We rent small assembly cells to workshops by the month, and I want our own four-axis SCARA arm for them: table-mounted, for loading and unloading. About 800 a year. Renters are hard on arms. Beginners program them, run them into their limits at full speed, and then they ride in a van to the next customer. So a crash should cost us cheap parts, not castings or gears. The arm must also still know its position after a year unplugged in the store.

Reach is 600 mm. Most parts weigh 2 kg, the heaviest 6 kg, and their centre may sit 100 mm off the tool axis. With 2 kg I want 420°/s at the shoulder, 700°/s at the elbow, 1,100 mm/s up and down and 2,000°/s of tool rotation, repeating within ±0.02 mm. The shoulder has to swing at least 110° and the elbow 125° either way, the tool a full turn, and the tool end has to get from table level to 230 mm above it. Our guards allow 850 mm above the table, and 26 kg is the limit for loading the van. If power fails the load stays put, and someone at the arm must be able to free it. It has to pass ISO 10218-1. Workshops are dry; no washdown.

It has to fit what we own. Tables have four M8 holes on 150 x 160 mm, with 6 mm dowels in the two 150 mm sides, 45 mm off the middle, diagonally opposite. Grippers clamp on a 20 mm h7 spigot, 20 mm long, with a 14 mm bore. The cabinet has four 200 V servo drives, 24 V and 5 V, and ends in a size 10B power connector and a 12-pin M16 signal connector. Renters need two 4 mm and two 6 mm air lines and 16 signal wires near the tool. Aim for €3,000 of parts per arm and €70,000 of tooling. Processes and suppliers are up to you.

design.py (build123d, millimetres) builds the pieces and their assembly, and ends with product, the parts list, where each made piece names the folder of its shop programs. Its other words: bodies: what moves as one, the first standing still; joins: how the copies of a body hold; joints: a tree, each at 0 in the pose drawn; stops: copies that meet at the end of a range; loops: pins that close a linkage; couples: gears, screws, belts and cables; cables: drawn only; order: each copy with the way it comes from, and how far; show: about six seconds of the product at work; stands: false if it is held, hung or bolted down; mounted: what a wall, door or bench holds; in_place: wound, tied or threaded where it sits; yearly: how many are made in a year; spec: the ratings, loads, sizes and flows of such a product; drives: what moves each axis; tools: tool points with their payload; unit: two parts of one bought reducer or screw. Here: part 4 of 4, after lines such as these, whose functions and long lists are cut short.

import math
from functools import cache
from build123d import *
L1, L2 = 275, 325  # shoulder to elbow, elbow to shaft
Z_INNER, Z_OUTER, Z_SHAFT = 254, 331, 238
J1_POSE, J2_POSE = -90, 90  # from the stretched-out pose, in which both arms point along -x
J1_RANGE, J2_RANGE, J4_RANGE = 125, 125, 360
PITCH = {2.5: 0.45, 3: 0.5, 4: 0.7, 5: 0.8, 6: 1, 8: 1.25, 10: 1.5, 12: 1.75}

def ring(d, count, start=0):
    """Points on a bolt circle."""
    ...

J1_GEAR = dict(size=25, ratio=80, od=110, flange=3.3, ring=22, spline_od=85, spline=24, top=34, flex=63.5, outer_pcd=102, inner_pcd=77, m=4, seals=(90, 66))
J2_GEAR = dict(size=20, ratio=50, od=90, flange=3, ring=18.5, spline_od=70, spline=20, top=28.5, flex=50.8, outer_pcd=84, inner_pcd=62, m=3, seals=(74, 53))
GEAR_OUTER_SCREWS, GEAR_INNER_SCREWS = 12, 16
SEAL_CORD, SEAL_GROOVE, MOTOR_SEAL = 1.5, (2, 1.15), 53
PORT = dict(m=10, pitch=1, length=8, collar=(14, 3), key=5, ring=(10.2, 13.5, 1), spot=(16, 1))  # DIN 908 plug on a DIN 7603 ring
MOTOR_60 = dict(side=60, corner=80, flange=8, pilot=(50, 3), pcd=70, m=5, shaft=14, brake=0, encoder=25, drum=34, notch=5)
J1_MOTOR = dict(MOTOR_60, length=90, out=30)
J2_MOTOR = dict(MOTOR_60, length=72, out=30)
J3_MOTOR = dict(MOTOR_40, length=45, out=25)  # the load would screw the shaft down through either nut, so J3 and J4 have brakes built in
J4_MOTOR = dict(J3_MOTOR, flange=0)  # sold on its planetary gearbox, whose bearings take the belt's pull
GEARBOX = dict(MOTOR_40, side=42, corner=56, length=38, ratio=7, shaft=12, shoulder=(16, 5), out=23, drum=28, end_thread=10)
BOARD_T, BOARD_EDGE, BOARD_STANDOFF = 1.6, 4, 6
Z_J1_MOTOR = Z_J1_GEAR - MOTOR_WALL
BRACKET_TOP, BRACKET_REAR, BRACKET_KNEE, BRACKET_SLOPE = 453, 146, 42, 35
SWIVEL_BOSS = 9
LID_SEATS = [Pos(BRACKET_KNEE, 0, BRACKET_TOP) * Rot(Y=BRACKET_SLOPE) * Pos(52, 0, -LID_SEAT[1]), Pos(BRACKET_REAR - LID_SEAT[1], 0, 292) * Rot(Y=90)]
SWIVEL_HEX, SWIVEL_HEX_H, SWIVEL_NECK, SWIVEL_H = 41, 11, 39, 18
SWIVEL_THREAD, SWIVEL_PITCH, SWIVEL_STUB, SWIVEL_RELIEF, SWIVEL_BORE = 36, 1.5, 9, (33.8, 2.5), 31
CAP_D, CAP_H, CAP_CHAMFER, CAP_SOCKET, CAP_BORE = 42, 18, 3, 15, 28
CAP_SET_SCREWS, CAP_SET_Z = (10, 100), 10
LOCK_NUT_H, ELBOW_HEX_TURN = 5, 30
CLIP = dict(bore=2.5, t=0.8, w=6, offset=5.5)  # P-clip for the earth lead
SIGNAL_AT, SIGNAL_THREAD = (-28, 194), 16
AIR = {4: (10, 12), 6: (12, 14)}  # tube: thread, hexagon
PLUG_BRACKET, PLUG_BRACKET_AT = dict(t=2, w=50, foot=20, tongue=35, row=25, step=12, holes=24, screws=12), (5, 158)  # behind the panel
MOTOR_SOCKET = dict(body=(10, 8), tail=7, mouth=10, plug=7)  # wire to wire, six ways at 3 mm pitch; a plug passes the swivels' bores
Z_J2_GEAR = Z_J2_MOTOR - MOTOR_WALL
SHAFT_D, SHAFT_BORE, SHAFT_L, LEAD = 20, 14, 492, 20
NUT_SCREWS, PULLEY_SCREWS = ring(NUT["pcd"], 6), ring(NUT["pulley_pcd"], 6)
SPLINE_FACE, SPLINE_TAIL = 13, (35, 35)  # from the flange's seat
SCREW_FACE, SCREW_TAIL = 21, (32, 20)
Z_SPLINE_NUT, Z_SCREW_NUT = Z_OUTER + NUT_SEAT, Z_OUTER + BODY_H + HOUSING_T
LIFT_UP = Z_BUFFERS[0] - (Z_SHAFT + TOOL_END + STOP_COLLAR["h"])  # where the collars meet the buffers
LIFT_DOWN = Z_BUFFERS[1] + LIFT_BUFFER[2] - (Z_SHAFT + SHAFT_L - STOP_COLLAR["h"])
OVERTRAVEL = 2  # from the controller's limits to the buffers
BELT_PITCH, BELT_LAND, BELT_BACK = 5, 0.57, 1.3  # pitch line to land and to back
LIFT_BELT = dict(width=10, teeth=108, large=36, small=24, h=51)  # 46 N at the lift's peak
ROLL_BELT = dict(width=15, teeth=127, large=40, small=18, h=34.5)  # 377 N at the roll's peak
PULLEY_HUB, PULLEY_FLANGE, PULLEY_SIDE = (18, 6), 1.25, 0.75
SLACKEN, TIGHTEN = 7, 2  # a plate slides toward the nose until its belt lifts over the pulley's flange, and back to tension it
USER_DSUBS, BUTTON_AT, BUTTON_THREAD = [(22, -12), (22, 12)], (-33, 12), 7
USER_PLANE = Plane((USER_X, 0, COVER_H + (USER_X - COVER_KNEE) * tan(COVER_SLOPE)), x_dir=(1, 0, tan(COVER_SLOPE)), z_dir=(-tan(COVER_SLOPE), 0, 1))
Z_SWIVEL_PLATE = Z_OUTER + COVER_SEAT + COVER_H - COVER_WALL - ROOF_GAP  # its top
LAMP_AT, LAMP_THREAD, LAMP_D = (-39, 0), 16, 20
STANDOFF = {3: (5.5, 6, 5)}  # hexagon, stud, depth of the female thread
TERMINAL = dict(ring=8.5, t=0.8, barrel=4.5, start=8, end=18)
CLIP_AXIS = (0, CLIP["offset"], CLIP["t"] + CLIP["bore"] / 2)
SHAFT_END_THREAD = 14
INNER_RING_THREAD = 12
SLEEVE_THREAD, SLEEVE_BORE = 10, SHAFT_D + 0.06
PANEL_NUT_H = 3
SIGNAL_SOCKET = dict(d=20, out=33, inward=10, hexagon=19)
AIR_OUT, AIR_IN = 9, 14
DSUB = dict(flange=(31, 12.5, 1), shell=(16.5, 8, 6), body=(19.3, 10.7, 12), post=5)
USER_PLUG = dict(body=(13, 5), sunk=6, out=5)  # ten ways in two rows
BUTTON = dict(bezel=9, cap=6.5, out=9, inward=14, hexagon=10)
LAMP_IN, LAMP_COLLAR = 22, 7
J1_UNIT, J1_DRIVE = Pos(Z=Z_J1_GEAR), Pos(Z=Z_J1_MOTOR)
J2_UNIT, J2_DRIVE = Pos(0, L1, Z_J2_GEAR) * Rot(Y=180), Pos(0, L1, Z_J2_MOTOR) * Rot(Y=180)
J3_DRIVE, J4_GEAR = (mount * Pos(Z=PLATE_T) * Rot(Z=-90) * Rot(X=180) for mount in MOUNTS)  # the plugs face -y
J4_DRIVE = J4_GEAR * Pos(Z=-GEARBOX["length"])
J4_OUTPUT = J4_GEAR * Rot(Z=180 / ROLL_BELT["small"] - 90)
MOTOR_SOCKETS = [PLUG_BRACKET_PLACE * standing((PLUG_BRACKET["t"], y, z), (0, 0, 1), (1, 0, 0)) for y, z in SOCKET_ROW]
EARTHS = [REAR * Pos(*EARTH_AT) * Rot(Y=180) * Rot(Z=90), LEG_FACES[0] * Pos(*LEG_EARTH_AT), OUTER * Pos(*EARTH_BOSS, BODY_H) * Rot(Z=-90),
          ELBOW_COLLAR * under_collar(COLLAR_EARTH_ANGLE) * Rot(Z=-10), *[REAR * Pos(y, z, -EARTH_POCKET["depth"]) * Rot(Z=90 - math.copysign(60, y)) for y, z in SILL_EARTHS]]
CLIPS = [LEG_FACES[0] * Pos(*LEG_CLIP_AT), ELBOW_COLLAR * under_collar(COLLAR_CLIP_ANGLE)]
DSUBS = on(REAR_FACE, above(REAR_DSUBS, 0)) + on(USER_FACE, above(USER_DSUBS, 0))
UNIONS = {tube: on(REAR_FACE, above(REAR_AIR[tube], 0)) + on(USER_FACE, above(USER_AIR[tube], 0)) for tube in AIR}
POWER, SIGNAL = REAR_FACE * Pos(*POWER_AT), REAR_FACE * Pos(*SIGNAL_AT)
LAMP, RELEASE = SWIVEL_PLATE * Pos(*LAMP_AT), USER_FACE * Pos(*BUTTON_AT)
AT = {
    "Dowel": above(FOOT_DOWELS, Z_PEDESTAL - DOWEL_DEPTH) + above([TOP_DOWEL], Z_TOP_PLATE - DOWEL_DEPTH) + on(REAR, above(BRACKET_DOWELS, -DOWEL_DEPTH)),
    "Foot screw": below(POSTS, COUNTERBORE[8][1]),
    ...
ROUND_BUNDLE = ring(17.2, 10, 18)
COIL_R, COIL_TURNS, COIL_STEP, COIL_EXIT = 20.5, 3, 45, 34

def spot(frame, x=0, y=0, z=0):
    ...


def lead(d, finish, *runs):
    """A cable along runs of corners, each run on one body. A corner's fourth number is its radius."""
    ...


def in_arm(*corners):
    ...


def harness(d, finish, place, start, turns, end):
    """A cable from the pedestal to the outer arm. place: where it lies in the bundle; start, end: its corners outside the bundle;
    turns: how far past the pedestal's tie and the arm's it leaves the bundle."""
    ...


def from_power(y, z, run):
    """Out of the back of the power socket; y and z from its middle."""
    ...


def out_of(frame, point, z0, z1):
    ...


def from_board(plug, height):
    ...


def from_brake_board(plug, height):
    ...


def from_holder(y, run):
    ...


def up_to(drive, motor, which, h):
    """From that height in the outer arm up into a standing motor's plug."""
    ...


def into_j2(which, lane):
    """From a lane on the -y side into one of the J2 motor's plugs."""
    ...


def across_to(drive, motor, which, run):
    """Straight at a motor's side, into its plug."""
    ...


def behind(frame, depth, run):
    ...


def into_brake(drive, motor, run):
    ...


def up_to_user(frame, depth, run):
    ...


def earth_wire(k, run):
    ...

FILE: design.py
def from_plug(k, run):
    return out_of(AT["Motor plug"][k], (0, 0), MOTOR_SOCKET["plug"], MOTOR_SOCKET["plug"] + run)


def into_socket(k, run):
    return behind(MOTOR_SOCKETS[k], PLUG_BRACKET["t"] + MOTOR_SOCKET["tail"], run)[::-1]


def conduit_earth():
    """From the collar's terminal through its clip, round the bundle, and through the leg's clip to the leg's terminal."""
    point = lambda body, frame, at, way: [body, list(spot(frame, *at)), [round(v, 3) for v in (frame * Pos(*way)).position - frame.position]]
    _, side, height = CLIP_AXIS
    through = [point("conduit", EARTHS[3], (TERMINAL["end"], 0, TERMINAL["barrel"] / 2), (1, 0, 0))] + [point("conduit", CLIPS[1], (s * CLIP["w"] / 2, side, height), (1, 0, 0)) for s in (-1, 1)]
    top, (_, y, bottom), steps = spot(CLIPS[1], 0, side, height)[2], spot(CLIPS[0], 0, side, height), COIL_TURNS * 360 // COIL_STEP
    slope = math.atan((bottom - top) / (2 * math.pi * COIL_R * COIL_TURNS))
    for k in range(2, steps):
        frame = Pos(0, L1, top + (bottom - top) * k / steps) * Rot(Z=k * COIL_STEP)
        through.append(point("conduit" if k <= steps / 2 else "outer arm", frame, (0, -COIL_R, 0), (math.cos(slope), 0, math.sin(slope))))
    tail = lead(EARTH_D, EARTH_LEAD, ("outer arm", [(0, L1 - COIL_R, bottom), (COIL_EXIT, L1 - COIL_R, bottom, 30), (COIL_EXIT, y, bottom, 16), (earth_wire(1, 0)[1][0], y, bottom)]))
    return {**tail, "through": through + tail["through"]}


POWER_LEAD, SIGNAL_LEAD, GREY_LEAD, AIR_TUBE, EARTH_LEAD = "orange plastic", "green plastic", "grey plastic", "blue plastic", "yellow plastic"
POWER_D, SIGNAL_D, EARTH_D = 5, 4.6, 2.5  # the first two are screened
USER_DEPTH = DSUB["body"][2] + USER_PLUG["out"]


# ======== The product

def every(name, which=slice(None)):
    return [f"{name}-{k + 1}" for k in range(len(AT[name]))][which]


def one(*names):
    return [f"{name}-1" for name in names]


def numbered(name, *numbers):
    return [f"{name}-{k}" for k in numbers]


def thread(male, d, pitch, start, end):
    return {"male": male, "d": d, "pitch": pitch, "from": list(start), "to": list(end)}


def tappings(m, points, z0, z1):
    return [thread(False, m, PITCH[m], (x, y, z0), (x, y, z1)) for x, y in points]


def along_z(male, d, pitch, z0, z1):
    return [thread(male, d, pitch, (0, 0, z0), (0, 0, z1))]


def made(name, material, finish, **more):
    return {name: {"folder": name.lower().replace(" ", "_"), "material": material, "finish": finish, **more}}


def bought(name, what, material, finish, grams, **more):
    return {name: {"bought": what, "material": material, "finish": finish, "grams": grams, **more}}


def servo(what):
    return f"AC servo motor {what}, 3000 rpm rated, 6000 at most, with 23-bit absolute encoder"


def motor_pieces(axis, motor, what, grams):
    end = tappings(5, [(0, 0)], motor["out"], motor["out"] - SHAFT_END_THREAD) if motor["shaft"] == MOTOR_60["shaft"] else []
    return {**bought(f"{axis} motor", what, "steel", "black paint", grams[0]), **bought(f"{axis} encoder", what, "PA6", "dark grey plastic", grams[1]),
            **bought(f"{axis} rotor", what, "steel", "bright steel", grams[2], threads=end), **(bought(f"{axis} brake", what, "steel", "black paint", grams[3]) if motor["brake"] else {})}


def gear_pieces(axis, gear, grams):
    what = f"strain wave reducer, hat type with crossed roller bearing, size {gear['size']}, {gear['ratio']}:1"
    tapped_holes = tappings(gear["m"], ring(gear["inner_pcd"], GEAR_INNER_SCREWS), gear["spline"], gear["spline"] - INNER_RING_THREAD)
    pieces = {}
    for part, weight in zip(("flexspline", "outer ring", "inner ring", "circular spline", "wave generator"), grams):
        pieces |= bought(f"{axis} {part}", what, "steel", "bright steel", weight, **({"threads": tapped_holes} if part == "inner ring" else {}))
    return pieces | {f"{axis} {where} seal": {"bought": f"ORING {bore}x{SEAL_CORD}"} for where, bore in zip(("flange", "output"), gear["seals"])}


def pulley_piece(name, belt, bore, material, finish, grams, **more):
    return bought(name, f"timing pulley 5GT, {belt['small']} teeth, {belt['width']} mm belt, flanged, bore {bore}", material, finish, grams, **more)


def belt_piece(name, belt, grams):
    what = f"timing belt 5GT, pitch {BELT_PITCH} mm, {belt['width']} wide, endless, {BELT_PITCH * belt['teeth']} long, {belt['teeth']} teeth"
    return bought(name, what, "rubber", "black rubber", grams, flexible=True)


def standoff_piece(name, m, h, grams):
    flats, stud, depth = STANDOFF[m]
    return bought(name, f"nickel-plated hexagon post M{m}, {h} high, with stud", "brass", "nickel", grams,
                  threads=along_z(True, m, PITCH[m], 0, -stud) + along_z(False, m, PITCH[m], h, h - min(depth, h - 0.5)))


def nut_piece(name, d, pitch, grams, h=PANEL_NUT_H):
    return bought(name, f"panel nut M{d} x {pitch}", "brass", "nickel", grams, threads=along_z(False, d, pitch, 0, h))


def put(copies, way=(0, 0, 1), travel=50, **more):
    return {"put": [copies] if isinstance(copies, str) else copies, "from": [round(v, 4) for v in way], "travel": travel, **more}


def first(*copies):
    return {"put": list(copies)}


def group(name, *steps):
    return {"group": name, "steps": list(steps)}


def motor_of(axis):
    return one(f"{axis} motor", f"{axis} encoder", f"{axis} rotor")


def reducer_of(axis):
    return one(*(f"{axis} {part}" for part in ("flexspline", "outer ring", "inner ring", "circular spline", "wave generator")))


def swivel(k):
    return [first(f"Swivel body-{k}"), put(f"Swivel bush-{k}")]


def earth_point(k, screw, way):
    return [put(copy, way, 20) for copy in (f"Earth terminal-{k}", f"Earth washer-{k}", screw)]


def tensioned(drive, screws):
    """A drive is lowered into its slack belt, drawn back in its slots until the belt is taut, and screwed down."""
    return [{"put": [drive], "path": [[-SLACKEN, 0, 0], [0, 0, 60]]}, put(every("Slot washer", screws), ABOVE, 150), put(every("Motor plate screw", screws), ABOVE, 150)]


def out_of_face(place):
    return tuple(place.z_axis.direction)


def fittings(numbers, way):
    """The steps that fill a panel with its air unions and D-subs."""
    back, posts = [-v for v in way], [2 * k - j for k in numbers for j in (1, 0)]
    return [put(numbered("Air union 4", *numbers) + numbered("Air union 6", *numbers) + numbered("D-sub socket", *numbers), way, 30),
            put(numbered("Panel nut M10", *numbers) + numbered("Panel nut M12", *numbers), back, 20), put(numbered("D-sub post", *posts), way, 15), put(numbered("D-sub nut", *posts), back, 20)]


ABOVE, BELOW, EAST, WEST, NORTH, SOUTH = (0, 0, 1), (0, 0, -1), (1, 0, 0), (-1, 0, 0), (0, 1, 0), (0, -1, 0)
SLOPE_OUT, SLOPE_IN = tuple(USER_PLANE.z_dir), tuple(-USER_PLANE.z_dir)
HALF, REST = slice(4), slice(4, None)
WHITE, GREY, DARK = "#f2f2ef paint", "#d4d4d2 paint", "#2a2c30 paint"
CAST, ALLOY, STEEL, PLATE, SHEET = "aluminium A356", "aluminium 6061-T6", "steel C45", "mild steel S235", "steel DC01"
BALL_SCREW = f"ball screw spline {SHAFT_D} x {LEAD}, rotary nuts with support bearings"
HOLDER_NAME = "battery holder 4 x AA, separate contacts, leads"
BRAKED = "100 W 0.32 N m 1.1 A, spring-applied brake 0.32 N m 24 V 6 W"
GEARED = servo(f"{BRAKED}, on a planetary gearbox {GEARBOX['ratio']}:1 (1 arcmin, 600 N radial)")
PULLEY_THREADS = [thread(False, 3, PITCH[3], *[(r * x, r * y, -PULLEY_HUB[1] / 2) for r in (J3_MOTOR["shaft"] / 2, PULLEY_HUB[0] / 2)]) for x, y in ((1, 0), (0, 1))]
CLINCHED = {"Earth nut": one("Rear panel", "Swivel leg"), "Power socket nut": 4 * one("Rear panel"), "Plug bracket nut": 2 * one("Plug bracket"), "User panel nut": 4 * one("User panel")}
DSUB_NAME = "D-sub connector, 9 ways, 60 V 1 A, with a keyed, latching 10-way plug in its back"
MOTOR_PLUG_NAME = "wire-to-wire connector pair, 6 ways, 3 mm pitch, keyed and latching, panel ears, 600 V 5 A"  # each pair has its own coding
SCREWS = {
    "ISO4762 M12x20": ["J1 stop screw"], "ISO4762 M8x20": ["Foot screw"], "ISO4762 M10x16": ["J2 stop screw"], "ISO4762 M6x20": ["Top plate screw"],
    "ISO4762 M5x20": ["J2 flange screw", "Housing screw"], "ISO4762 M5x14": ["Motor plate screw"], "ISO4762 M5x12": ["Tie post screw", "Harness plate screw"], "ISO4762 M5x10": ["J4 pulley screw"],
    "ISO4762 M5x16": ["Bracket screw", "Large motor screw", "Wave generator screw"],
    "ISO4762 M4x35": ["J1 output screw"], "ISO4762 M4x30": ["J1 ring screw"], "ISO4762 M4x16": ["Nut flange screw", "Spline pulley screw", "Earth collar screw"],
    "ISO4762 M4x12": ["Screw pulley screw", "Leg screw"], "ISO4762 M4x10": ["Small motor screw"], "ISO4762 M4x8": ["Power socket screw"],
    "ISO4762 M3x30": ["J2 output screw"], "ISO4762 M3x25": ["J2 ring screw"], "ISO4762 M2.5x8": ["Collar screw"],
    "ISO4762 M3x8": ["End cover screw", "Lid screw", "Nut cover screw"],
    "ISO7380 M4x10": ["Cover screw"], "ISO7380 M4x8": ["Rear panel screw", "Plug bracket screw", "Arm earth screw", "Conduit earth screw", "Pedestal earth screw"],
    "ISO7380 M4x6": ["Base earth screw", "Site earth screw"],
    "ISO7380 M3x8": ["Bracket lid screw"], "ISO7380 M3x6": ["Board screw", "Holder screw", "Clip screw"], "ISO10642 M4x10": ["Stop block screw"],
    "ISO10642 M3x8": ["User panel screw"], "ISO10642 M3x6": ["Swivel plate screw"],
    "CLINCH M4": ["Earth nut", "Power socket nut", "Plug bracket nut"], "CLINCH M3": ["User panel nut"],
    "ISO4026 M4x6": ["Conduit set screw"], "ISO4026 M3x5": ["Pulley set screw"], "ISO4032 M3": ["D-sub nut"], "ISO7089 M5": ["Slot washer"], "ISO7089 M4": ["Leg washer"], "ISO2338 4x12": ["Dowel"],
}

product = {
    "name": "Four-axis SCARA robot, 600 mm, 6 kg",
    "yearly": 800,
    "pieces": {
        **made("Foot plate", ALLOY, GREY), **made("Pedestal", CAST, WHITE), **made("Top plate", ALLOY, GREY), **made("Stop block", "stainless steel 304", "stainless steel"),
        **made("Bracket", CAST, GREY, threads=along_z(False, SWIVEL_THREAD, SWIVEL_PITCH, BRACKET_TOP, BRACKET_TOP - SWIVEL_BOSS)),
        **made("Rear panel", SHEET, DARK), **made("Tie bracket", PLATE, "zinc steel"), **made("Encoder board", "FR4", "green plastic"), **made("Brake board", "FR4", "green plastic"),
        **made("Inner arm", CAST, WHITE), **made("End cover", ALLOY, GREY), **made("Lid", ALLOY, GREY), **made("Wave washer", PLATE, "blackened steel"),
        **made("J2 flange", ALLOY, "black paint"), **made("Outer arm", CAST, WHITE), **made("Nut housing", ALLOY, "aluminium"),
        **made("Spline pulley", ALLOY, "aluminium"), **made("Screw pulley", ALLOY, "aluminium"), **made("Motor plate", PLATE, "zinc steel"),
        **made("Stop collar", STEEL, "nickel"), **made("Cover", "PC-ABS V0", "#f2f2ef plastic"), **made("User panel", SHEET, DARK), **made("Nut cover", "PC-ABS V0", "#f2f2ef plastic"),
        **made("Swivel plate", PLATE, DARK), **made("Swivel leg", PLATE, "zinc steel"), **made("Swivel cap", ALLOY, "aluminium"), **made("Conduit", "stainless steel 304", "chrome"),
        **made("Swivel body", ALLOY, "aluminium", threads=along_z(True, SWIVEL_THREAD, SWIVEL_PITCH, -SWIVEL_RELIEF[1], -SWIVEL_STUB)),
        **made("Elbow cap", ALLOY, "aluminium"), **made("Earth collar", "brass C360", "brass"), **made("Harness guide", "acetal (POM)", "black plastic"),
        **made("Bracket lid", SHEET, GREY), **made("Harness plate", PLATE, "zinc steel"), **made("Plug bracket", SHEET, "zinc steel"),

        **motor_pieces("J1", J1_MOTOR, servo("400 W 1.27 N m 2.8 A, sealed shaft"), (830, 90, 380)), **motor_pieces("J2", J2_MOTOR, servo("200 W 0.64 N m 1.6 A, sealed shaft"), (570, 90, 240)),
        **motor_pieces("J3", J3_MOTOR, servo(BRAKED), (280, 50, 100, 190)), **motor_pieces("J4", J4_MOTOR, GEARED, (280, 50, 100, 190)),
        **bought("J4 gearbox", GEARED, "steel", "black paint", 240),
        **bought("J4 output", GEARED, "steel", "bright steel", 130, threads=tappings(5, [(0, 0)], GEARBOX["out"], GEARBOX["out"] - GEARBOX["end_thread"])),
        **gear_pieces("J1", J1_GEAR, (180, 450, 400, 160, 220)), **gear_pieces("J2", J2_GEAR, (110, 240, 240, 100, 130)),
        **bought("Key", "parallel key 5 x 5 x 16, round ends", STEEL, "bright steel", 3), "Motor seal": {"bought": f"ORING {MOTOR_SEAL}x{SEAL_CORD}"},
        **bought("J4 key", "parallel key 4 x 4 x 14, round ends", STEEL, "bright steel", 1.7),
        **bought("Port plug", "screw plug DIN908 M10x1, steel, hexagon socket 5", PLATE, "zinc steel", 7.3, threads=along_z(True, PORT["m"], PORT["pitch"], -1.5, -PORT["length"])),
        **bought("Port ring", "flat sealing ring DIN 7603 10 x 13.5 x 1, copper, for M10", "copper", "copper", 0.6),
        **pulley_piece("J3 motor pulley", LIFT_BELT, J3_MOTOR["shaft"], "aluminium 6061", "aluminium", 39, threads=PULLEY_THREADS),
        **pulley_piece("J4 motor pulley", ROLL_BELT, f"{GEARBOX['shaft']} with keyway", STEEL, "blackened steel", 65),
        **belt_piece("Lift belt", LIFT_BELT, 21), **belt_piece("Roll belt", ROLL_BELT, 38),
        **bought("Shaft", BALL_SCREW, "hardened steel", "bright steel", 575),
        **bought("Spline nut ring", BALL_SCREW, "hardened steel", "bright steel", 190), **bought("Screw nut ring", BALL_SCREW, "hardened steel", "bright steel", 190),
        **bought("Spline nut", BALL_SCREW, "hardened steel", "bright steel", 340, threads=tappings(4, PULLEY_SCREWS, SPLINE_FACE, SPLINE_FACE - SLEEVE_THREAD)),
        **bought("Screw nut", BALL_SCREW, "hardened steel", "bright steel", 310, threads=tappings(4, PULLEY_SCREWS, -SCREW_FACE, SLEEVE_THREAD - SCREW_FACE)),
        **bought("Lift buffer", "urethane buffer ring 21 x 31 x 15, 90 Shore A", "urethane rubber", "black rubber", 7),
        **bought("Shaft ring", "plain snap ring for a shaft of 20, 1.2 thick", "spring steel", "blackened steel", 1.2, flexible=True),

        **bought("Swivel bush", "flanged plain bush 32 x 36 x 16, flange 40, plastic", "acetal", "grey plastic", 5),
        **nut_piece("Swivel lock nut", SWIVEL_THREAD, SWIVEL_PITCH, 18, LOCK_NUT_H), **nut_piece("Panel nut M16", SIGNAL_THREAD, 1, 3),
        **nut_piece("Panel nut M12", AIR[6][0], 1, 1.5), **nut_piece("Panel nut M10", AIR[4][0], 1, 1.2), **nut_piece("Panel nut M7", BUTTON_THREAD, 0.75, 1.2),
        **bought("Power socket", "heavy-duty connector size 10B, 18 crimp contacts and earth, 500 V 16 A", "aluminium", "grey paint", 170),
        **bought("Signal socket", "circular connector M16, 12 pins, panel, 60 V 3 A", "brass", "nickel", 40, threads=along_z(True, SIGNAL_THREAD, 1, 0, -SIGNAL_SOCKET["inward"])),
        **bought("Lamp", "signal lamp 16 mm, LED, 24 V 20 mA, yellow dome", "PC", "#d8c820 plastic", 9, threads=along_z(True, LAMP_THREAD, 1, 0, -LAMP_IN)),
        **bought("Brake button", "panel push button 7 mm, momentary, 24 V 1 A", "PA6", "black plastic", 3, threads=along_z(True, BUTTON_THREAD, 0.75, 0, -BUTTON["inward"])),
        **bought("Air union 4", "bulkhead push-in union, 4 mm tube, 10 bar", "brass", "nickel", 11, threads=along_z(True, AIR[4][0], 1, 0, 2 - AIR_IN)),
        **bought("Air union 6", "bulkhead push-in union, 6 mm tube, 10 bar", "brass", "nickel", 15, threads=along_z(True, AIR[6][0], 1, 0, 2 - AIR_IN)),
        **bought("D-sub socket", DSUB_NAME, "steel", "nickel", 7), **bought("User plug", DSUB_NAME, "PA6", "natural white nylon", 0.8),
        **bought("Motor socket", MOTOR_PLUG_NAME, "PA6", "black plastic", 1.5), **bought("Motor plug", MOTOR_PLUG_NAME, "PA6", "black plastic", 0.7),
        **standoff_piece("D-sub post", 3, DSUB["post"], 1.1), **standoff_piece("Board standoff", 3, BOARD_STANDOFF, 1.4),
        **bought("Earth terminal", "crimp ring terminal M4, 1.5-2.5 mm2", "copper, tinned", "tin", 0.8),
        **bought("Earth washer", "spring lock washer M4, DIN 127 B, 4.1 x 7.6 x 0.9", "spring steel", "zinc steel", 0.2),
        **bought("Cable tie", "cable tie 4.8 x 200, nylon, 220 N", "PA6", "natural white nylon", 1.5, flexible=True),
        **bought("Earth lead clip", "P-clip for a 2.5 mm lead, 6 wide, M3, nylon", "PA6", "natural white nylon", 0.15),
        **bought("Wear strip", "self-adhesive polyester film 0.5 thick, cut 22 x 36, for 130 C", "PET", "natural white nylon", 0.6),
        **bought("Battery holder", HOLDER_NAME, "PP", "black plastic", 20),
        **bought("Cell", "primary cell ER14505, size AA, 3.6 V 2.4 Ah", "steel", "purple plastic", 18), **bought("Holder spring", HOLDER_NAME, "spring steel", "nickel", 0.3, flexible=True),
        **bought("J1 stop buffer", "urethane buffer sleeve 18 x 34 x 12, 90 Shore A", "urethane rubber", "black rubber", 9),
        **bought("J2 stop buffer", "urethane buffer block 24 x 10 x 7, 90 Shore A", "urethane rubber", "black rubber", 2),
        **{name: {"bought": size} for size, names in SCREWS.items() for name in names},
    },
    "bodies": {
        "base": one("Foot plate", "Pedestal"),
        "inner arm": one("Inner arm", "J1 inner ring", "J1 circular spline", "J1 output seal", "J2 inner ring", "J2 circular spline", "J2 output seal")
        + numbered("End cover", 1, 2) + numbered("Lid", 1, 2) + one("J1 stop buffer")
        + [copy for name in ("J1 output screw", "J2 output screw", "End cover screw", "Lid screw", "J1 stop screw", "J2 stop screw", "Port plug", "Port ring") for copy in every(name)],
        "outer arm": one("Outer arm", "J2 flange", "J2 motor", "J2 encoder", "J2 flexspline", "J2 outer ring", "J2 flange seal", "J3 motor", "J3 brake", "J3 encoder",
                         "J4 motor", "J4 brake", "J4 encoder", "J4 gearbox", "Nut housing", "Spline nut ring", "Screw nut ring", "Lift belt", "Roll belt",
                         "Cover", "User panel", "Nut cover", "Swivel plate", "Swivel lock nut", "Lamp", "Brake button", "Panel nut M7", "Brake board", "Tie bracket", "Earth lead clip", "Clip screw")
        + [copy for name in ("J2 ring screw", "J2 flange screw", "Small motor screw", "Nut flange screw", "Housing screw", "Slot washer", "Motor plate screw", "Tie post screw", "Arm earth screw",
                             "Leg screw", "Leg washer", "Swivel plate screw", "Cover screw", "User panel screw", "User panel nut", "Nut cover screw", "J2 stop buffer", "Wear strip") for copy in every(name)]
        + [copy for name in ("Large motor screw", "Board standoff", "Board screw", "D-sub post", "D-sub nut") for copy in every(name, REST)]
        + [f"{name}-2" for name in ("Swivel body", "Swivel bush", "Cable tie", "Earth nut", "Panel nut M16", "Motor seal")]
        + [f"{name}-{k}" for name in ("Air union 4", "Air union 6", "Panel nut M10", "Panel nut M12", "D-sub socket", "User plug") for k in (3, 4)]
        + numbered("Swivel leg", 1, 2) + numbered("Motor plate", 1, 2) + numbered("Earth terminal", 2, 3) + numbered("Earth washer", 2, 3),
        "spline nut": one("Spline nut", "Lift buffer", "Spline pulley") + every("Spline pulley screw"),
        "shaft": ["Shaft-1"] + numbered("Stop collar", 1, 2) + every("Collar screw") + every("Shaft ring"),
        "screw nut": one("Screw nut", "Screw pulley") + ["Lift buffer-2"] + every("Screw pulley screw"),
        "j1 rotor": one("J1 rotor", "J1 wave generator", "Key", "Wave washer", "Wave generator screw"),
        "j2 rotor": one("J2 rotor", "J2 wave generator") + ["Key-2", "Wave washer-2", "Wave generator screw-2"],
        "j3 rotor": one("J3 rotor", "J3 motor pulley") + every("Pulley set screw"),
        "j4 rotor": one("J4 rotor"),
        "j4 output": one("J4 output", "J4 key", "J4 motor pulley", "J4 pulley screw") + ["Wave washer-3"],
        "conduit": one("Conduit", "Swivel cap", "Elbow cap", "Earth collar", "Earth collar screw", "Conduit earth screw") + every("Conduit set screw")
        + ["Earth terminal-4", "Earth washer-4", "Earth lead clip-2", "Clip screw-2", "Harness guide-2"],
    },
    "joins": [
        ["J1 stop buffer-1", "J1 stop screw-1", "glue"], *[[copy, "Outer arm-1", "glue"] for copy in every("J2 stop buffer")],
        *[[copy, host, "glue"] for copy, host in zip(every("Wear strip"), one("J3 motor", "J4 motor"))],
        *[[f"Motor socket-{k}", "Plug bracket-1", "snap"] for k in (1, 2, 3, 4)],
        *[[f"Stop collar-{k}", "Shaft-1", "clamp"] for k in (1, 2)],
        *[[f"Swivel bush-{k}", f"Swivel body-{k}", "press"] for k in (1, 2)],
        *[[copy, "Shaft-1", "snap"] for copy in every("Shaft ring")],
        *[[copy, host, "glue"] for copy, host in zip(every("Lift buffer"), one("Spline nut", "Screw nut"))],
        ["Earth collar-1", "Elbow cap-1", "clamp"], ["Harness guide-1", "Swivel body-1", "press"], ["Harness guide-2", "Earth collar-1", "press"],
        *[[copy, "Battery holder-1", "snap"] for copy in every("Cell")],
        *[[copy, host, "press"] for copy, host in zip(every("Dowel"), one("Foot plate", "Foot plate", "Pedestal", "Pedestal", "Pedestal"))],
        # The sheet flows into each clinch nut's undercut
        *[[copy, host, "press"] for name, hosts in CLINCHED.items() for copy, host in zip(every(name), hosts)],
    ],
    "joints": [  # the ranges are the controller's, 1 to 2 degrees or 2 mm short of the stops
        {"name": "shoulder", "type": "hinge", "on": "base", "moves": "inner arm", "at": [0, 0, Z_INNER], "axis": [0, 0, 1], "range": [-J1_RANGE - J1_POSE, J1_RANGE - J1_POSE]},
        {"name": "elbow", "type": "hinge", "on": "inner arm", "moves": "outer arm", "at": [0, L1, Z_J2_GEAR], "axis": [0, 0, 1], "range": [-J2_RANGE - J2_POSE, J2_RANGE - J2_POSE]},
        {"name": "roll", "type": "hinge", "on": "outer arm", "moves": "spline nut", "at": [-L2, L1, Z_SPLINE_NUT], "axis": [0, 0, 1], "range": [-J4_RANGE, J4_RANGE]},
        {"name": "lift", "type": "slide", "on": "spline nut", "moves": "shaft", "at": [-L2, L1, Z_SPLINE_NUT], "axis": [0, 0, 1], "range": [LIFT_DOWN + OVERTRAVEL, LIFT_UP - OVERTRAVEL]},
        {"name": "screw nut", "type": "hinge", "on": "outer arm", "moves": "screw nut", "at": [-L2, L1, Z_SCREW_NUT], "axis": [0, 0, 1]},
        {"name": "j1 rotor", "type": "hinge", "on": "base", "moves": "j1 rotor", "at": [0, 0, Z_J1_MOTOR], "axis": [0, 0, 1]},
        *[{"name": name, "type": "hinge", "on": "outer arm", "moves": name, "at": list(spot(frame)), "axis": [0, 0, 1]}
          for name, frame in (("j2 rotor", J2_DRIVE), ("j3 rotor", J3_DRIVE), ("j4 rotor", J4_DRIVE), ("j4 output", J4_GEAR))],
        {"name": "conduit", "type": "hinge", "on": "base", "moves": "conduit", "at": [0, 0, BRACKET_TOP + SWIVEL_H], "axis": [0, 0, 1]},
    ],
    "loops": [{"between": ["conduit", "outer arm"], "at": [0, L1, Z_SWIVEL_PLATE + SWIVEL_H], "axis": [0, 0, 1]}],
    "stops": [{"joint": "lift", "at": LIFT_UP, "between": ["Stop collar-1", "Lift buffer-1"]}, {"joint": "lift", "at": LIFT_DOWN, "between": ["Stop collar-2", "Lift buffer-2"]}],
    "couples": [
        {"follows": "j1 rotor", "drive": "shoulder", "ratio": J1_GEAR["ratio"] + 1, "between": one("J1 wave generator", "J1 circular spline"), "unit": True},
        {"follows": "j2 rotor", "drive": "elbow", "ratio": -J2_GEAR["ratio"] - 1, "between": one("J2 wave generator", "J2 circular spline"), "unit": True},
        {"follows": "screw nut", "drive": "lift", "ratio": -360 / LEAD, "between": one("Screw nut", "Shaft"), "unit": True},
        {"follows": "j3 rotor", "drive": "screw nut", "between": one("J3 motor pulley", "Screw pulley"), "belt": "Lift belt-1"},
        {"follows": "j4 output", "drive": "roll", "between": one("J4 motor pulley", "Spline pulley"), "belt": "Roll belt-1"},
        {"follows": "j4 rotor", "drive": "j4 output", "ratio": GEARBOX["ratio"], "between": one("J4 rotor", "J4 output"), "unit": True},
    ],
    "drives": [
        {"joint": "shoulder", "by": one("J1 motor", "J1 rotor"), "rated": 63, "peak": 137, "speed": 420},
        {"joint": "elbow", "by": one("J2 motor", "J2 rotor"), "rated": 24, "peak": 56, "speed": 700},
        {"joint": "lift", "by": one("J3 motor", "J3 rotor"), "rated": 125, "peak": 375, "speed": 1100, "brake": True, "with": "roll"},
        {"joint": "roll", "by": one("J4 motor", "J4 rotor"), "rated": 4.2, "peak": 12, "speed": 2000, "brake": True},
    ],
    "tools": [{"on": "Shaft-1", "at": [-L2, L1, Z_SHAFT], "payload_kg": 6}],
    # Rails, all from the controller's cabinet, whose two-channel stop circuit brakes the motors by their windings and cuts the drives and the brake output:
    #   motor power, 3 x 200 V from four servo drives, through the power socket (16 A a contact) and one screened ETFE cable each:
    #     4 x 0.5 mm2 for J1, 2.8 A rated and 8.4 A peak; 4 x 0.25 mm2 for J2, 1.6 and 4.8 A, and for J3 and J4, 1.1 and 3.3 A, these three through a motor plug each (5 A);
    #     the screens end on the socket's earth
    #   24 V, 0.55 A, through the power socket, the fourth motor plug and the control cable to the brake board: both brakes (0.25 A each) from the output or, fused, from the release button, and the lamp (20 mA)
    #   5 V, 0.4 A, through the signal socket to the encoder board, and from there with the data pair to each encoder, in 3 x 2 x 0.08 mm2 whose screen the board bonds to the harness plate
    #   3.6 V, 0.1 mA, from one lithium cell for each encoder, through a resistor and a diode for each cell and each battery socket on the encoder board
    #   earth, 1.5 mm2, from the power socket to a screw of its own on the pedestal, and to one on the rear panel; the installation's earth has a screw beside the panel;
    #     foot plate, top plate and bracket are screwed to the pedestal on bare faces; from a second screw on the pedestal to one in the outer arm;
    #     from a leg on that arm by a coiled lead, clipped at both ends, to the conduit's collar; to each motor by its cable's fourth core
    #   for the user, from panel to panel: two cables of 9 x 0.14 mm2 (24 V, 1 A), and two air tubes each of 4 and 6 mm
    # The harness is of robot cable for 360 degrees of twist a metre, in a braided sleeve; every lead in it ends in a keyed plug, a ring terminal or a push-in union.
    # Each lead to the rear panel is long enough for the panel to be drawn back 80 mm. The service loops under the cover are not drawn
    "cables": [
        lead(6, POWER_LEAD, ("base", [*from_power(14, 14, 17), (64, 34, 73), (77, -12, 82), *across_to(J1_DRIVE, J1_MOTOR, "power", 11)])),
        lead(SIGNAL_D, SIGNAL_LEAD, ("base", [*from_board("J1", 33), *across_to(J1_DRIVE, J1_MOTOR, "encoder", 18)])),
        lead(6, SIGNAL_LEAD, ("base", [*behind(SIGNAL, SIGNAL_SOCKET["inward"], 12), (57, -52, 150), (86, -57, 99), *from_board("controller", 32)[::-1]])),
        lead(3, "red plastic", ("base", [*from_holder(-3, 4), *from_board("battery", 16)[::-1]])),
        lead(EARTH_D, EARTH_LEAD, ("base", [*from_power(-14, -18, 19), (61, -13, 88), *earth_wire(4, 20)])),
        lead(EARTH_D, EARTH_LEAD, ("base", [*from_power(10, 11, 17), *earth_wire(0, 4)])),
        lead(POWER_D, POWER_LEAD, ("base", [*from_power(-14, 7, 22), *into_socket(0, 4)])),
        lead(POWER_D, POWER_LEAD, ("base", [*from_power(-8, 6, 22), *into_socket(1, 4)])),
        lead(POWER_D, POWER_LEAD, ("base", [*from_power(1, 6, 22), *into_socket(2, 4)])),
        lead(3.5, GREY_LEAD, ("base", [*from_power(13, 25, 10), *into_socket(3, 5)])),
        harness(POWER_D, POWER_LEAD, ROUND_BUNDLE[2], [*from_plug(0, 32), (75, -45, 185), (82, -33, 30)], (12, 37), into_j2("power", 37)),
        harness(POWER_D, POWER_LEAD, ROUND_BUNDLE[3], [*from_plug(1, 30), (64, -32, 184), (36, -56, 67)], (52, 25), up_to(J3_DRIVE, J3_MOTOR, "power", 76)),
        harness(POWER_D, POWER_LEAD, ROUND_BUNDLE[4], [*from_plug(2, 12), (87, -40, 203), (71, -55, 54)], (32, 37), [*in_arm((-112, -37, 85)), *up_to(J4_DRIVE, J4_MOTOR, "power", 85)]),
        harness(SIGNAL_D, SIGNAL_LEAD, ROUND_BUNDLE[0], [*from_board("J2", 32), (76, -22, 57)], (20, 43), into_j2("encoder", 43)),
        harness(SIGNAL_D, SIGNAL_LEAD, ROUND_BUNDLE[1], from_board("J3", 24), (31, 31), [*in_arm((-160, -31, 74)), *up_to(J3_DRIVE, J3_MOTOR, "encoder", 108)]),
        harness(SIGNAL_D, SIGNAL_LEAD, ROUND_BUNDLE[9], from_board("J4", 19), (16, 43), [*in_arm((-125, -43, 96)), *up_to(J4_DRIVE, J4_MOTOR, "encoder", 106)]),
        harness(3.5, GREY_LEAD, (-4, 0), [*from_plug(3, 13), (70, -29, 200), (65, -42, 42)], (18, 8), [*in_arm((-206, -33, 93), (-105, -34, 107)), *from_brake_board("supply", 15)[::-1]]),
        harness(EARTH_D, EARTH_LEAD, (4, 0), [*earth_wire(5, 28)[::-1], (81, 2, 70)], (26, 30), earth_wire(2, 12)),
        harness(4.5, GREY_LEAD, ROUND_BUNDLE[8], [*behind(DSUBS[0], USER_DEPTH, 12), (67, 1, 83), (91, -24, 83), (80, -49, 59)], (16, 35), up_to_user(DSUBS[2], USER_DEPTH, 7)),
        harness(4.5, GREY_LEAD, ROUND_BUNDLE[5], [*behind(DSUBS[1], USER_DEPTH, 16), (78, -52, 38)], (43, 27), up_to_user(DSUBS[3], USER_DEPTH, 8)),
        harness(4, AIR_TUBE, ROUND_BUNDLE[6], [*behind(UNIONS[4][0], AIR_IN, 14), (67, -57, 57)], (49, 17), up_to_user(UNIONS[4][2], AIR_IN, 4)),
        harness(4, AIR_TUBE, ROUND_BUNDLE[7], [*behind(UNIONS[4][1], AIR_IN, 28), (57, -48, 121)], (47, 24), [*in_arm((-206, -16, 97)), *up_to_user(UNIONS[4][3], AIR_IN, 10)]),
        harness(6, AIR_TUBE, (0, -3.1), [*behind(UNIONS[6][0], AIR_IN, 33), (48, -56, 90), (62, -54, 50)], (12, 24), [*in_arm((-195, -27, 97)), *up_to_user(UNIONS[6][2], AIR_IN, 7)]),
        harness(6, AIR_TUBE, (0, 3.1), [*behind(UNIONS[6][1], AIR_IN, 15), (63, 11, 117), (85, 10, 75), (84, -23, 61)], (50, 57), [*in_arm((-185, -34, 108)), *up_to_user(UNIONS[6][3], AIR_IN, 20)]),
        conduit_earth(),
        lead(3, "red plastic", ("outer arm", [*from_brake_board("lift brake", 14), *in_arm((-74, -34, 124)), *into_brake(J3_DRIVE, J3_MOTOR, 9)])),
        lead(3, "red plastic", ("outer arm", [*from_brake_board("roll brake", 13), *in_arm((-54, -28, 140)), *into_brake(J4_DRIVE, J4_MOTOR, 11)])),

        lead(2.5, GREY_LEAD, ("outer arm", [*from_brake_board("button", 13), *in_arm((-86, -30, 114), (-137, -29, 115)), *up_to_user(RELEASE, BUTTON["inward"], 5)])),
        lead(2.5, GREY_LEAD, ("outer arm", [*from_brake_board("lamp", 11), *behind(LAMP, LAMP_IN, 18)[::-1]])),
    ],
    "order": [
        first("Foot plate-1"), put(numbered("Dowel", 1, 2)), put("Harness plate-1"), put(every("Harness plate screw"), ABOVE, 200),
        put("Pedestal-1", ABOVE, 200), put(every("Foot screw"), BELOW), put("Dowel-3"), put(numbered("Dowel", 4, 5), EAST), put("Earth washer-7", EAST), put("Site earth screw-1", EAST),
        # Board, holder and cells go in through the pedestal's window, as they do in service
        put(every("Board standoff", HALF), EAST, 70), put("Encoder board-1", EAST, 70), put(every("Board screw", HALF), EAST, 70),
        put(["Battery holder-1", *numbered("Holder spring", 1, 2, 3, 4)], EAST, 70), put(every("Holder screw"), EAST, 70), put(every("Cell"), EAST, 70),
        group("j1 motor", first(*motor_of("J1")), put("Key-1", EAST, 10)),
        group("j1 drive", first("Top plate-1"), put("Motor seal-1", BELOW), put("@j1 motor", BELOW), put(every("Large motor screw", HALF), BELOW, 130), put("J1 flange seal-1"), put(reducer_of("J1")),
              put(every("J1 ring screw")), put("Wave washer-1"), put("Wave generator screw-1")),
        put("@j1 drive", ABOVE, 160), put(every("Top plate screw")),
        put("Stop block-1", SOUTH), put(every("Stop block screw", slice(2)), SOUTH), put("Stop block-2", NORTH), put(every("Stop block screw", slice(2, 4)), NORTH),
        group("inner arm", first("Inner arm-1"), put("Port ring-1", ABOVE, 70), put("Port plug-1", ABOVE, 70), put("Port ring-2", BELOW), put("Port plug-2", BELOW),
              put("J1 stop screw-1", BELOW), put("J1 stop buffer-1", BELOW), put(every("J2 stop screw")),
              put("End cover-1", SOUTH), put(every("End cover screw", HALF), SOUTH), put("End cover-2", NORTH), put(every("End cover screw", REST), NORTH)),
        put("J1 output seal-1"), put("@inner arm"), put(every("J1 output screw"), ABOVE, 100), put("Lid-1"), put(every("Lid screw", HALF)),

        group("j2 motor", first(*motor_of("J2")), put("Key-2", WEST, 10)),
        group("j2 drive", first("J2 flange-1"), put("Motor seal-2"), put("@j2 motor"), put(every("Large motor screw", REST), ABOVE, 110), put("J2 flange seal-1", BELOW), put(reducer_of("J2"), BELOW),
              put(every("J2 ring screw"), BELOW), put("Wave washer-2", BELOW), put("Wave generator screw-2", BELOW), put("J2 output seal-1", BELOW)),
        group("j4 drive", first("Motor plate-2"), put(motor_of("J4") + one("J4 brake", "J4 gearbox", "J4 output")), put(every("Small motor screw", REST), ABOVE, 150),
              put("J4 key-1", out_of_face(J4_OUTPUT * Rot(Y=90)), 10), put("J4 motor pulley-1", BELOW), put("Wave washer-3", BELOW), put("J4 pulley screw-1", BELOW), put("Wear strip-2", NORTH, 10)),
        group("j3 drive", first("Motor plate-1"), put(motor_of("J3") + one("J3 brake")), put(every("Small motor screw", HALF), ABOVE, 110), put("J3 motor pulley-1", BELOW),
              put("Pulley set screw-1", EAST, 10), put("Pulley set screw-2", NORTH, 10), put("Wear strip-1", NORTH, 10)),
        group("screw nut", first("Nut housing-1"), put(one("Screw nut ring", "Screw nut")), put(every("Nut flange screw", slice(6, 12))), put("Lift buffer-2"),
              put("Screw pulley-1", BELOW), put(every("Screw pulley screw"), BELOW), put("Lift belt-1", BELOW)),
        group("swivel 2", *swivel(2)),
        group("earth stand", first("Swivel leg-1"), put("Earth nut-2", NORTH, 10), *earth_point(2, "Arm earth screw-1", SOUTH), put("Earth lead clip-1", SOUTH, 10), put("Clip screw-1", SOUTH, 10)),
        group("board stand", first("Swivel leg-2"), put(every("Board standoff", REST), NORTH), put("Brake board-1", NORTH), put(every("Board screw", REST), NORTH)),
        # The swivel is locked in its plate on the bench, while nothing else stands round its nut
        group("swivel stand", first("Swivel plate-1"), put("@swivel 2"), put("Swivel lock nut-1", BELOW), put("Lamp-1"), put("Panel nut M16-2", BELOW),
              put("@board stand", SOUTH), put("@earth stand", NORTH), put(every("Swivel plate screw"))),
        group("earth collar", first("Earth collar-1"), put("Harness guide-2", BELOW, 10), *earth_point(4, "Conduit earth screw-1", BELOW), put("Earth lead clip-2", BELOW, 10), put("Clip screw-2", BELOW, 10)),
        group("user panel", first("User panel-1"), put(every("User panel nut"), SLOPE_IN, 10), *fittings((3, 4), SLOPE_OUT), put("Brake button-1", SLOPE_OUT, 30), put("Panel nut M7-1", SLOPE_IN, 20)),
        group("cover", first("Cover-1"), put("@user panel", SLOPE_IN, 140), put(every("User panel screw"), SLOPE_OUT, 20), put(numbered("User plug", 3, 4), SLOPE_IN, 15)),
        group("outer arm", first("Outer arm-1"), put("@j2 drive", BELOW, 130), put(every("J2 flange screw"), ABOVE, 100), put(every("J2 stop buffer"), BELOW, 15),
              put(one("Spline nut ring", "Spline nut"), ABOVE, 110), put(every("Nut flange screw", slice(6)), ABOVE, 70), put("Lift buffer-1", BELOW),
              put("Spline pulley-1"), put(every("Spline pulley screw")), put("Roll belt-1"), *tensioned("@j4 drive", REST),
              put("Nut cover-1", BELOW), put(every("Nut cover screw"), BELOW), put("@screw nut"),
              # The shaft goes in top end first, where its tracks run out; it turns the screw nut, and pushes the nuts' transfer sleeves out.
              # It is run up and down while the housing floats, and only then are the housing's screws tightened and the lift's belt tensioned
              put("Shaft-1", BELOW, 450), put(every("Housing screw")), *tensioned("@j3 drive", HALF),
              put("Stop collar-1", BELOW), put("Stop collar-2"), put("Shaft ring-1", BELOW), put("Shaft ring-2"),
              *[put(copy, out_of_face(place), 20) for copy, place in zip(every("Collar screw"), AT["Collar screw"])],
              put("Tie bracket-1"), put(every("Tie post screw")), *earth_point(3, "Arm earth screw-2", ABOVE)),
        put("@outer arm"), put(every("J2 output screw"), BELOW, 80), put("Lid-2", BELOW), put(every("Lid screw", REST), BELOW),
        # The whole stand is centred with a dial gauge in its bush while the elbow turns; its foot screws are tightened from above
        put("@swivel stand", ABOVE, 180), put(every("Leg washer"), ABOVE, 170), put(every("Leg screw"), ABOVE, 170),
        put("Elbow cap-1"), put("@earth collar", BELOW, 14), put("Earth collar screw-1", EAST, 30),
        # The harness comes ready made, its plugs staggered so that they pass the bores one by one. It is tied and plugged in the arm; its free end goes up through the elbow's cap,
        # the cover and the conduit, then down through the shoulder's swivel and, from hand hole to hand hole, through the bracket, which is still on the bench
        {"put": ["Cable tie-2"], "in_place": "tied"}, put("@cover", ABOVE, 360), put(every("Cover screw"), ABOVE, 140), put("Conduit-1"),
        group("swivel 1", *swivel(1), put("Harness guide-1", BELOW, 10)), group("bracket", first("Bracket-1"), put("@swivel 1"), put("Swivel cap-1")),
        put("@bracket", EAST, 200, aside={"Conduit-1": [0, 0, CAP_SOCKET + 1]}), put(every("Bracket screw"), EAST),
        *[put([f"Conduit set screw-{k + 1}", f"Conduit set screw-{k + 3}"], (math.cos(math.radians(a)), math.sin(math.radians(a)), 0), 10) for k, a in enumerate(CAP_SET_SCREWS)],
        *[step for k, (face, screws) in enumerate(zip(LID_SEATS, (HALF, REST)), 1) for step in (put(f"Bracket lid-{k}", out_of_face(face), 20), put(every("Bracket lid screw", screws), out_of_face(face), 20))],
        {"put": ["Cable tie-1"], "in_place": "tied"}, *earth_point(5, "Pedestal earth screw-1", EAST), *earth_point(6, "Pedestal earth screw-2", EAST),
        group("plug bracket", first("Plug bracket-1"), put(every("Plug bracket nut"), WEST, 10), put(numbered("Motor socket", 1, 2, 3, 4), ABOVE, 20)),
        group("rear panel", first("Rear panel-1"), put(every("Power socket nut"), WEST, 10), put("Earth nut-1", EAST, 10), *earth_point(1, "Base earth screw-1", WEST), *fittings((1, 2), EAST),
              put(one("Power socket", "Signal socket"), EAST), put(every("Power socket screw"), EAST), put("Panel nut M16-1", WEST),
              put("@plug bracket", WEST), put(every("Plug bracket screw"), EAST), put(every("Motor plug"), ABOVE, 15), put(numbered("User plug", 1, 2), WEST, 15)),
        put("@rear panel", EAST, 80), put(every("Rear panel screw"), EAST),
    ],
    "show": [
        {"move": {"lift": -200}, "seconds": 0.7},
        {"move": {"lift": 0}, "seconds": 0.6},
        {"move": {"shoulder": 130, "elbow": -30, "roll": 180}, "seconds": 1.5},
        {"move": {"lift": -200}, "seconds": 0.7},
        {"move": {"lift": 0}, "seconds": 0.6},
        {"move": {"shoulder": 75, "elbow": -170, "roll": -180}, "seconds": 1.2},
        {"move": {"shoulder": 0, "elbow": 0, "roll": 0}, "seconds": 1.3},
    ],
    "stands": False,
    "mounted": ["Foot plate-1"],
    "spec": {"grams": 23000},
}
